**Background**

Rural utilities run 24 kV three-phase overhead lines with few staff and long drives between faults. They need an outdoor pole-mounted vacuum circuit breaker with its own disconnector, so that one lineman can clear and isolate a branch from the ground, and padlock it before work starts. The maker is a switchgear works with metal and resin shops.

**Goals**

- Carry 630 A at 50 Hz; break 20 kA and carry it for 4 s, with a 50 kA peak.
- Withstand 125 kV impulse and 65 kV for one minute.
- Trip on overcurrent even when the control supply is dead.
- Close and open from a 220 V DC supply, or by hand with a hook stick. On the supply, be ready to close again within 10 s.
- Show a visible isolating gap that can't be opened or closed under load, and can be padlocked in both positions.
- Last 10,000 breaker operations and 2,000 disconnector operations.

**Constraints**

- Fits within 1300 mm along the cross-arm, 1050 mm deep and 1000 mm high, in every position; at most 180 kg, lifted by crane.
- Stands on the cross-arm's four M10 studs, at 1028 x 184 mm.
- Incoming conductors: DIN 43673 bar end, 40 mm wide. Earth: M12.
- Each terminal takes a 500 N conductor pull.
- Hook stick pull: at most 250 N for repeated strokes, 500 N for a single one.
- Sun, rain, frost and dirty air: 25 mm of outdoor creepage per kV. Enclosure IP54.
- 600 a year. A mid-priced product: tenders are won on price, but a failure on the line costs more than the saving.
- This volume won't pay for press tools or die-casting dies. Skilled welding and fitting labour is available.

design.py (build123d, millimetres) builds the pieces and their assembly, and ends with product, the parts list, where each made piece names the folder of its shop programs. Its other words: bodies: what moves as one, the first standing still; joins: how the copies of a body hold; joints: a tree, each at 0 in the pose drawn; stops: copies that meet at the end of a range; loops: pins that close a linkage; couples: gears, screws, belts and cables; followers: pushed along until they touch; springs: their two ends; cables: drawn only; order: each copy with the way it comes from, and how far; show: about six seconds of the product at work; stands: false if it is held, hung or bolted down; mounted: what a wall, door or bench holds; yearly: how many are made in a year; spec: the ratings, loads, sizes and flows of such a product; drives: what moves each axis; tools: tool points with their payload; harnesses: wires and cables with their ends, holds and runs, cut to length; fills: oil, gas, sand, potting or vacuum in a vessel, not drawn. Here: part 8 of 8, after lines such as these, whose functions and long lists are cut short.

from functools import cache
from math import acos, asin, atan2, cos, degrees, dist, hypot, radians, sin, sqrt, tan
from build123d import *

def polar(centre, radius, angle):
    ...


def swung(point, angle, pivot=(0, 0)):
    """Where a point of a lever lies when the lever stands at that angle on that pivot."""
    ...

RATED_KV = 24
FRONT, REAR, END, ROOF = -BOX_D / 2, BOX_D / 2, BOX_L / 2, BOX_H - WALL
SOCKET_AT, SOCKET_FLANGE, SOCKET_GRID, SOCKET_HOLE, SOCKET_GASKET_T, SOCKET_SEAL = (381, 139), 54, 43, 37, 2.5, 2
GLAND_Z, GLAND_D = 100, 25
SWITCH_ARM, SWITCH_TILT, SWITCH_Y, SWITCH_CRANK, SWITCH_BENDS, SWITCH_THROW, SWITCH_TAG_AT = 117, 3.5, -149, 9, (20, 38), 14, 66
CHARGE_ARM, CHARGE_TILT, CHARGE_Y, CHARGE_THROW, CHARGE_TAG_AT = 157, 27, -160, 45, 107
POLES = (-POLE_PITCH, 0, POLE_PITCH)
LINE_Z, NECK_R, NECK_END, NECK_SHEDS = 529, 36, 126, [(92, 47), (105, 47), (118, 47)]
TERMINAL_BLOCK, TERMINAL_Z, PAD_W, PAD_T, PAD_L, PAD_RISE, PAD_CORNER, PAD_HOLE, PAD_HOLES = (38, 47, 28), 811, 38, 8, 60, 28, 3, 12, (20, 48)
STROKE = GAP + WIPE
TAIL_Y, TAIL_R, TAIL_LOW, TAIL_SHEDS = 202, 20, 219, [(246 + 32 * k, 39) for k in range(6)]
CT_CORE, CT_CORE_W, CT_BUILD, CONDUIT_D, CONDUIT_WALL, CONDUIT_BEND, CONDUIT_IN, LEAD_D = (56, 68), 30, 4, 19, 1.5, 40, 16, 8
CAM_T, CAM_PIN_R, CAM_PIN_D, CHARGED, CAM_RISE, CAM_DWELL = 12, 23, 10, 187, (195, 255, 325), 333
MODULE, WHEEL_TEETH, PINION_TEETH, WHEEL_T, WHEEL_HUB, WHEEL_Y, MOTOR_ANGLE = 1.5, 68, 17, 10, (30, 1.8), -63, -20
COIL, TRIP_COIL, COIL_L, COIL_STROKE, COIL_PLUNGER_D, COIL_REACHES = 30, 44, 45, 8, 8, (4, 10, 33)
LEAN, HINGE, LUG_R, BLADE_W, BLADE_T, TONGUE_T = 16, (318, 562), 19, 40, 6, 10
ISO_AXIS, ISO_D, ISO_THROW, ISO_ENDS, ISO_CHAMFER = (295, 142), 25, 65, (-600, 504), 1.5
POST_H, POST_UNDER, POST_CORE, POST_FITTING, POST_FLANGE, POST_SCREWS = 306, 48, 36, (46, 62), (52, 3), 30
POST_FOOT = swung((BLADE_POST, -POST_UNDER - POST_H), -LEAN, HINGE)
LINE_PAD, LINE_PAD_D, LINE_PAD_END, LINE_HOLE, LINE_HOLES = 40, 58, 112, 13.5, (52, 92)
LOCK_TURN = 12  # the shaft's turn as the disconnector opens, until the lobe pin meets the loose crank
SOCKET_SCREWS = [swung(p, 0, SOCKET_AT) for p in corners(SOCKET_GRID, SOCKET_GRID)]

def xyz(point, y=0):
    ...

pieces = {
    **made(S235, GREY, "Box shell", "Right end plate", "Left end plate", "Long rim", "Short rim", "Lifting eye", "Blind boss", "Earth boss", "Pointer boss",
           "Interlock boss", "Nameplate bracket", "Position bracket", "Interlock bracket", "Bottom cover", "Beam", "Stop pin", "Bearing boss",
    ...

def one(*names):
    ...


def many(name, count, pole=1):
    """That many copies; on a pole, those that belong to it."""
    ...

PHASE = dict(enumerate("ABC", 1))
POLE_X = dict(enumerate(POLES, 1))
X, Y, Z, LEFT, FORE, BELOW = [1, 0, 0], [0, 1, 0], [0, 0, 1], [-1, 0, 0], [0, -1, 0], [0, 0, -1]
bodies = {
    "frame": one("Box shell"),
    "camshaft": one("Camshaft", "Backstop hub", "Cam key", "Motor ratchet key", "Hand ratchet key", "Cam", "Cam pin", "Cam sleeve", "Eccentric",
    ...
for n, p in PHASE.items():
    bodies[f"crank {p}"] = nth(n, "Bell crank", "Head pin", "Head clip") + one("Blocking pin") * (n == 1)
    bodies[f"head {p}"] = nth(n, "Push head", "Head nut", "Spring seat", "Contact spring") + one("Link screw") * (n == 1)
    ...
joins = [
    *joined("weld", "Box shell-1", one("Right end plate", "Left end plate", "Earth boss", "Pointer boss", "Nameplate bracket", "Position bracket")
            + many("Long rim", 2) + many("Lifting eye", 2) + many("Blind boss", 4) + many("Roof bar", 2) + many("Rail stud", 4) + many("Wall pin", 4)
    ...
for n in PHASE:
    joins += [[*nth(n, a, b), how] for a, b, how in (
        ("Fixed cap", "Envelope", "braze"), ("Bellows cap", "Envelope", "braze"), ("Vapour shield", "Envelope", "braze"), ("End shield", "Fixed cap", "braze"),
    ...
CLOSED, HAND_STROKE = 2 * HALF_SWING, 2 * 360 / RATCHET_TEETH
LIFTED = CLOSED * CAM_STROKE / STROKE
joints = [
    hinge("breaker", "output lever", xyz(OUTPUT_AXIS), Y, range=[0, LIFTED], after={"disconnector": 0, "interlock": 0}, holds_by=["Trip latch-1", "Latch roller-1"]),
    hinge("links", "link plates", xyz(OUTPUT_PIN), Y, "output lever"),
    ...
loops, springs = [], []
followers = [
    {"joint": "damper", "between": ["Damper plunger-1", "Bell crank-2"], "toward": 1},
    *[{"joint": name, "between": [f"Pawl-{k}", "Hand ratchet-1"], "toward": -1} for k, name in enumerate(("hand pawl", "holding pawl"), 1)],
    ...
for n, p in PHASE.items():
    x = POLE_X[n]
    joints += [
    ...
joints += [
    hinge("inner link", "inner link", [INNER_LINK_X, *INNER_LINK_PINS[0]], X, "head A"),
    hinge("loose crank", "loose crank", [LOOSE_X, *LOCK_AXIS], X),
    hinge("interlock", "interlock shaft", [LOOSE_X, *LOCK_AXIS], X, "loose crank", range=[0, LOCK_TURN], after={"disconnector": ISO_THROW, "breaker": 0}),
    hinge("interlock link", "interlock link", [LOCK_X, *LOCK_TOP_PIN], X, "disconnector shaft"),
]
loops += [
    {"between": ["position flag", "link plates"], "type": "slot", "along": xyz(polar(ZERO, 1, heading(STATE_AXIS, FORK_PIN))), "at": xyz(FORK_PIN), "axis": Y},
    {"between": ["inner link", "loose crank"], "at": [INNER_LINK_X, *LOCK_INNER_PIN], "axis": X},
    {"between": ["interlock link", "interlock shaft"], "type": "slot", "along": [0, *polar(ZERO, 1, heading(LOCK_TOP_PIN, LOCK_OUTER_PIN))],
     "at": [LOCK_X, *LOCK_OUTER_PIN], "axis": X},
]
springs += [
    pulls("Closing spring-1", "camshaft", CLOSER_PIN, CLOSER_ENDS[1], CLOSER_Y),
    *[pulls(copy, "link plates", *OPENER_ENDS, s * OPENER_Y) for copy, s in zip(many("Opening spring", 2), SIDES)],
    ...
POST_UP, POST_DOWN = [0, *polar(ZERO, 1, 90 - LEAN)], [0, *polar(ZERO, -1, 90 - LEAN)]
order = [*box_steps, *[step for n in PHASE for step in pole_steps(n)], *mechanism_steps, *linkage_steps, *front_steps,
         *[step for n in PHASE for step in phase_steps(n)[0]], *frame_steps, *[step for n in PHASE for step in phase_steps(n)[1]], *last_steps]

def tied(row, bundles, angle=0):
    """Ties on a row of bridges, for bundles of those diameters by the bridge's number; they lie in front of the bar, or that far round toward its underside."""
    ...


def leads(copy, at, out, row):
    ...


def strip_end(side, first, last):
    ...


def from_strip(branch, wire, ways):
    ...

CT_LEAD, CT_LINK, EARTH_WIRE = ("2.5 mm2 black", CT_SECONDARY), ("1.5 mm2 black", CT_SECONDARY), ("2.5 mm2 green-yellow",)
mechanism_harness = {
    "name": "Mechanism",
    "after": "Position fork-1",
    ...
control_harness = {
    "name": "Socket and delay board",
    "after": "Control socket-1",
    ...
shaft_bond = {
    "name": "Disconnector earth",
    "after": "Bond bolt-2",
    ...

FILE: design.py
def transformer_leads(n, bridges, length, *way):
    """Down the duct in the tail, through conduit and gland, and along the rear wall; sleeved as far as the first tie."""
    x, first, bend = POLE_X[n], 6 + 2 * n, (TAIL_Y - CONDUIT_BEND, GLAND_Z + CONDUIT_BEND)
    duct = [[x, *at] for at in ((TAIL_Y, TAIL_LOW), *[polar(bend, CONDUIT_BEND, a) for a in (0, -45, -90)], (REAR - 12, GLAND_Z), (REAR - 28, GLAND_Z - 8))]
    tie = [isinstance(stop, str) for stop in way].index(True)
    return {
        "name": f"Transformer {PHASE[n]}",
        "after": f"@transformer {PHASE[n]}",
        "ends": {"winding": leads(f"Transformer winding-{n}", [x, TAIL_Y, LINE_Z - CT_CORE[1] - CT_BUILD], BELOW, X),
                 "strip": {**strip_end(-1, first, first + 1), "fitted_in_place": True}},
        "holds": tied("lower", dict.fromkeys(bridges, 7.5), 70),
        "runs": [{"via": ["winding", length, *duct, *way[:tie + 1]], "cover": "sleeve"}, [*way[tie:], "strip"]],
        "wires": from_strip("strip", CT_LEAD, {first: "winding.1", first + 1: "winding.2"}),
    }


harnesses = [
    mechanism_harness,
    control_harness,
    shaft_bond,
    transformer_leads(1, (2, 3, 4, 5), 522, "lower 2", 137, "lower 3", 137, "lower 4", 72, "lower 5", 88, [45, 86, 72]),
    transformer_leads(2, (6,), 530, [15, 80, 68], "lower 6", 58),
    transformer_leads(3, (8, 9, 10), 522, "lower 10", 72, "lower 9", 125, [200, 103, 58], "lower 8", 70),
]

# ---------------------------------------------------------------- the product

OPEN, ON_CAM, SHUT, ISOLATED = ({"breaker": a, "disconnector": b, "interlock": LOCK_TURN * bool(a or b)}
                                for a, b in ((0, 0), (LIFTED, 0), (CLOSED, 0), (0, ISO_THROW)))


def scene(seconds, state, moves):
    return {"move": {**state, **moves}, "seconds": seconds}


CAP_FRONT = FRONT - SOCKET_SEAL - 27
LINE_PADS = [[x, *swung((LINE_HOLES[1], POST_H + PAD_T), -LEAN, POST_FOOT)] for x in POLES]

product = {
    "name": "Outdoor pole-mounted vacuum circuit breaker 24 kV 630 A with disconnector",
    "yearly": 600,
    "pieces": pieces,
    "bodies": bodies,
    "joins": joins,
    "joints": joints,
    "loops": loops,
    "couples": [{"follows": "motor", "drive": "charge", "ratio": -WHEEL_TEETH / PINION_TEETH, "between": ["Pinion-1", "Gear wheel-1"]}],
    "followers": followers,
    "springs": springs,
    "stops": [
        {"joint": "breaker", "at": 0, "between": ["Bell crank-2", "Damper plunger-1"]},
        {"joint": "hand charge", "at": 0, "between": ["Pawl arm-1", "Wall pin-1"]},
        {"joint": "hand charge", "at": CHARGE_THROW, "between": ["Pawl arm-1", "Wall pin-2"]},
        {"joint": "open-close", "at": SWITCH_THROW, "between": ["Stop arm-1", "Wall pin-3"]},
        {"joint": "open-close", "at": -SWITCH_THROW, "between": ["Stop arm-1", "Wall pin-4"]},
        {"joint": "interlock", "at": LOCK_TURN, "between": ["Lobe pin-1", "Loose crank-1"]},
        {"joint": "blocking pawl", "at": 0, "between": ["Blocking pawl-1", "Blocking rest-1"]},
        *[{"joint": "disconnector", "at": at, "between": ["Stop sector-1", "Stop pin-1"]} for at in (0, ISO_THROW)],
    ],
    "drives": [
        {"joint": "charge", "by": ["Motor-1", "Motor shaft-1"], "rated": 38, "peak": 76, "speed": 48, "brake": True},  # 10 N m through 17:68; the worm holds
        {"joint": "trip coil", "by": ["Trip solenoid-1", "Trip plunger-1"], "rated": 150, "peak": 220, "speed": 800, "brake": False},
        {"joint": "closing coil", "by": ["Solenoid-1", "Solenoid plunger-1"], "rated": 80, "peak": 120, "speed": 800, "brake": False},
        {"joint": "overcurrent release", "by": ["Overcurrent release-1", "Release plunger-1"], "rated": 120, "peak": 150, "speed": 800, "brake": False},
    ],
    "tools": [{"on": f"Line pad-{n}", "at": at, "payload_kg": 30} for n, at in enumerate(LINE_PADS, 1)],
    "fills": [{"in": f"Envelope-{n}", "of": "vacuum", "litres": 0.8} for n in PHASE],
    # Supplies: 220 V DC, fused at 4 A, and 24 V DC, 0.1 A, from the pole's controller through the 14-pin socket; 5 A from each current transformer through its conduit.
    # Motor, 0.3 A: socket, terminal strip, charge switch, motor. Trip coil, 1.5 A: socket, terminal strip, auxiliary switch, coil.
    # Closing coil, 1.5 A: socket, terminal strip, anti-pumping relay, auxiliary switch, charge switch, interlock switch, coil. The closed breaker picks
    # the relay up, which then holds itself and keeps that circuit open for as long as the command stands.
    # Overcurrent release: transformers, terminal strip, interposing transformer, delay board, trip capacitor, release; their star point is earthed at the stud.
    # The line's current alone feeds board and capacitor; the 24 V keep them ready while the line is dead.
    # Position and charge signals: switches, terminal strip, socket. Heater, which keeps dew out of box and poles: straight from the socket.
    "harnesses": harnesses,
    "cables": [{"d": 1.5, "finish": "stainless steel", "through": [  # the socket cap's chain
        ["frame", xyz(SOCKET_AT, CAP_FRONT), [0, -0.3, -1]], ["frame", xyz(swung((12, -64), 0, SOCKET_AT), CAP_FRONT + 10), [0.7, 0.7, 0]],
        ["frame", xyz(SOCKET_SCREWS[2], FRONT - 7), Z]]}],
    "order": order,
    "show": [
        scene(0.5, OPEN, {"hand charge": CHARGE_THROW, "overrun": HAND_STROKE}),
        scene(0.3, OPEN, {"hand charge": 0, "charge": HAND_STROKE, "overrun": 0}),
        scene(0.8, OPEN, {"charge": CHARGED}),
        scene(0.4, OPEN, {"open-close": SWITCH_THROW, "closing coil": COIL_STROKE}),
        scene(0.3, ON_CAM, {"overrun": CAM_RISE[1] - CHARGED}),
        scene(0.2, ON_CAM, {"overrun": CAM_DWELL - CHARGED}),
        scene(0.1, SHUT, {"overrun": 360 - CHARGED}),
        scene(0.8, SHUT, {"open-close": -SWITCH_THROW, "closing coil": 0, "trip coil": COIL_STROKE, "overcurrent release": COIL_STROKE}),
        scene(0.3, OPEN, {"overcurrent release": 0}),
        scene(1.4, ISOLATED, {"open-close": 0, "trip coil": 0}),
        scene(1.2, OPEN, {}),
    ],
    "stands": False,
    "mounted": one("Left end plate", "Right end plate") + many("Foot bolt", 4),
    "spec": {
        "grams": 135000,
        "volts": 1000 * RATED_KV, "amps": 630, "hz": 50, "ka": 20, "bil_kv": 125, "watts_lost": 180, "cooling": "AN", "ip": "IP54",
        # The pull of a line, IEC 62271-100
        "loads": [{"on": f"{terminal}-2", "newtons": 500, "way": way} for terminal, way in (("Upper terminal", FORE), ("Line pad", Y))],
        "work": [{"drive": "breaker", "by": "spring", "out": "head B", "travel": STROKE, "newtons": 2000, "rated": 360000},
                 {"drive": "disconnector", "by": "arm", "out": "blade B", "travel": 8, "newtons": 112000},
                 {"drive": "disconnector", "by": "arm", "out": "blade B", "travel": 80, "newtons": 21000}],  # hinges and weight alone
        "hot": {"Heater-1": 85},
        "mates": [["Line pad-2", "bar end 40", LINE_PADS[1], POST_UP], ["Earth bolt-1", "stud M12"], ["Terminal rail-1", "DIN rail"],
                  ["Box shell-1", "gland hole M25", [0, REAR, GLAND_Z], Y]],
        "swap": {"pull": Z, "grip": "Lifting eye-1", "release": "four foot nuts", "live": False, "tools": True},
    },
}
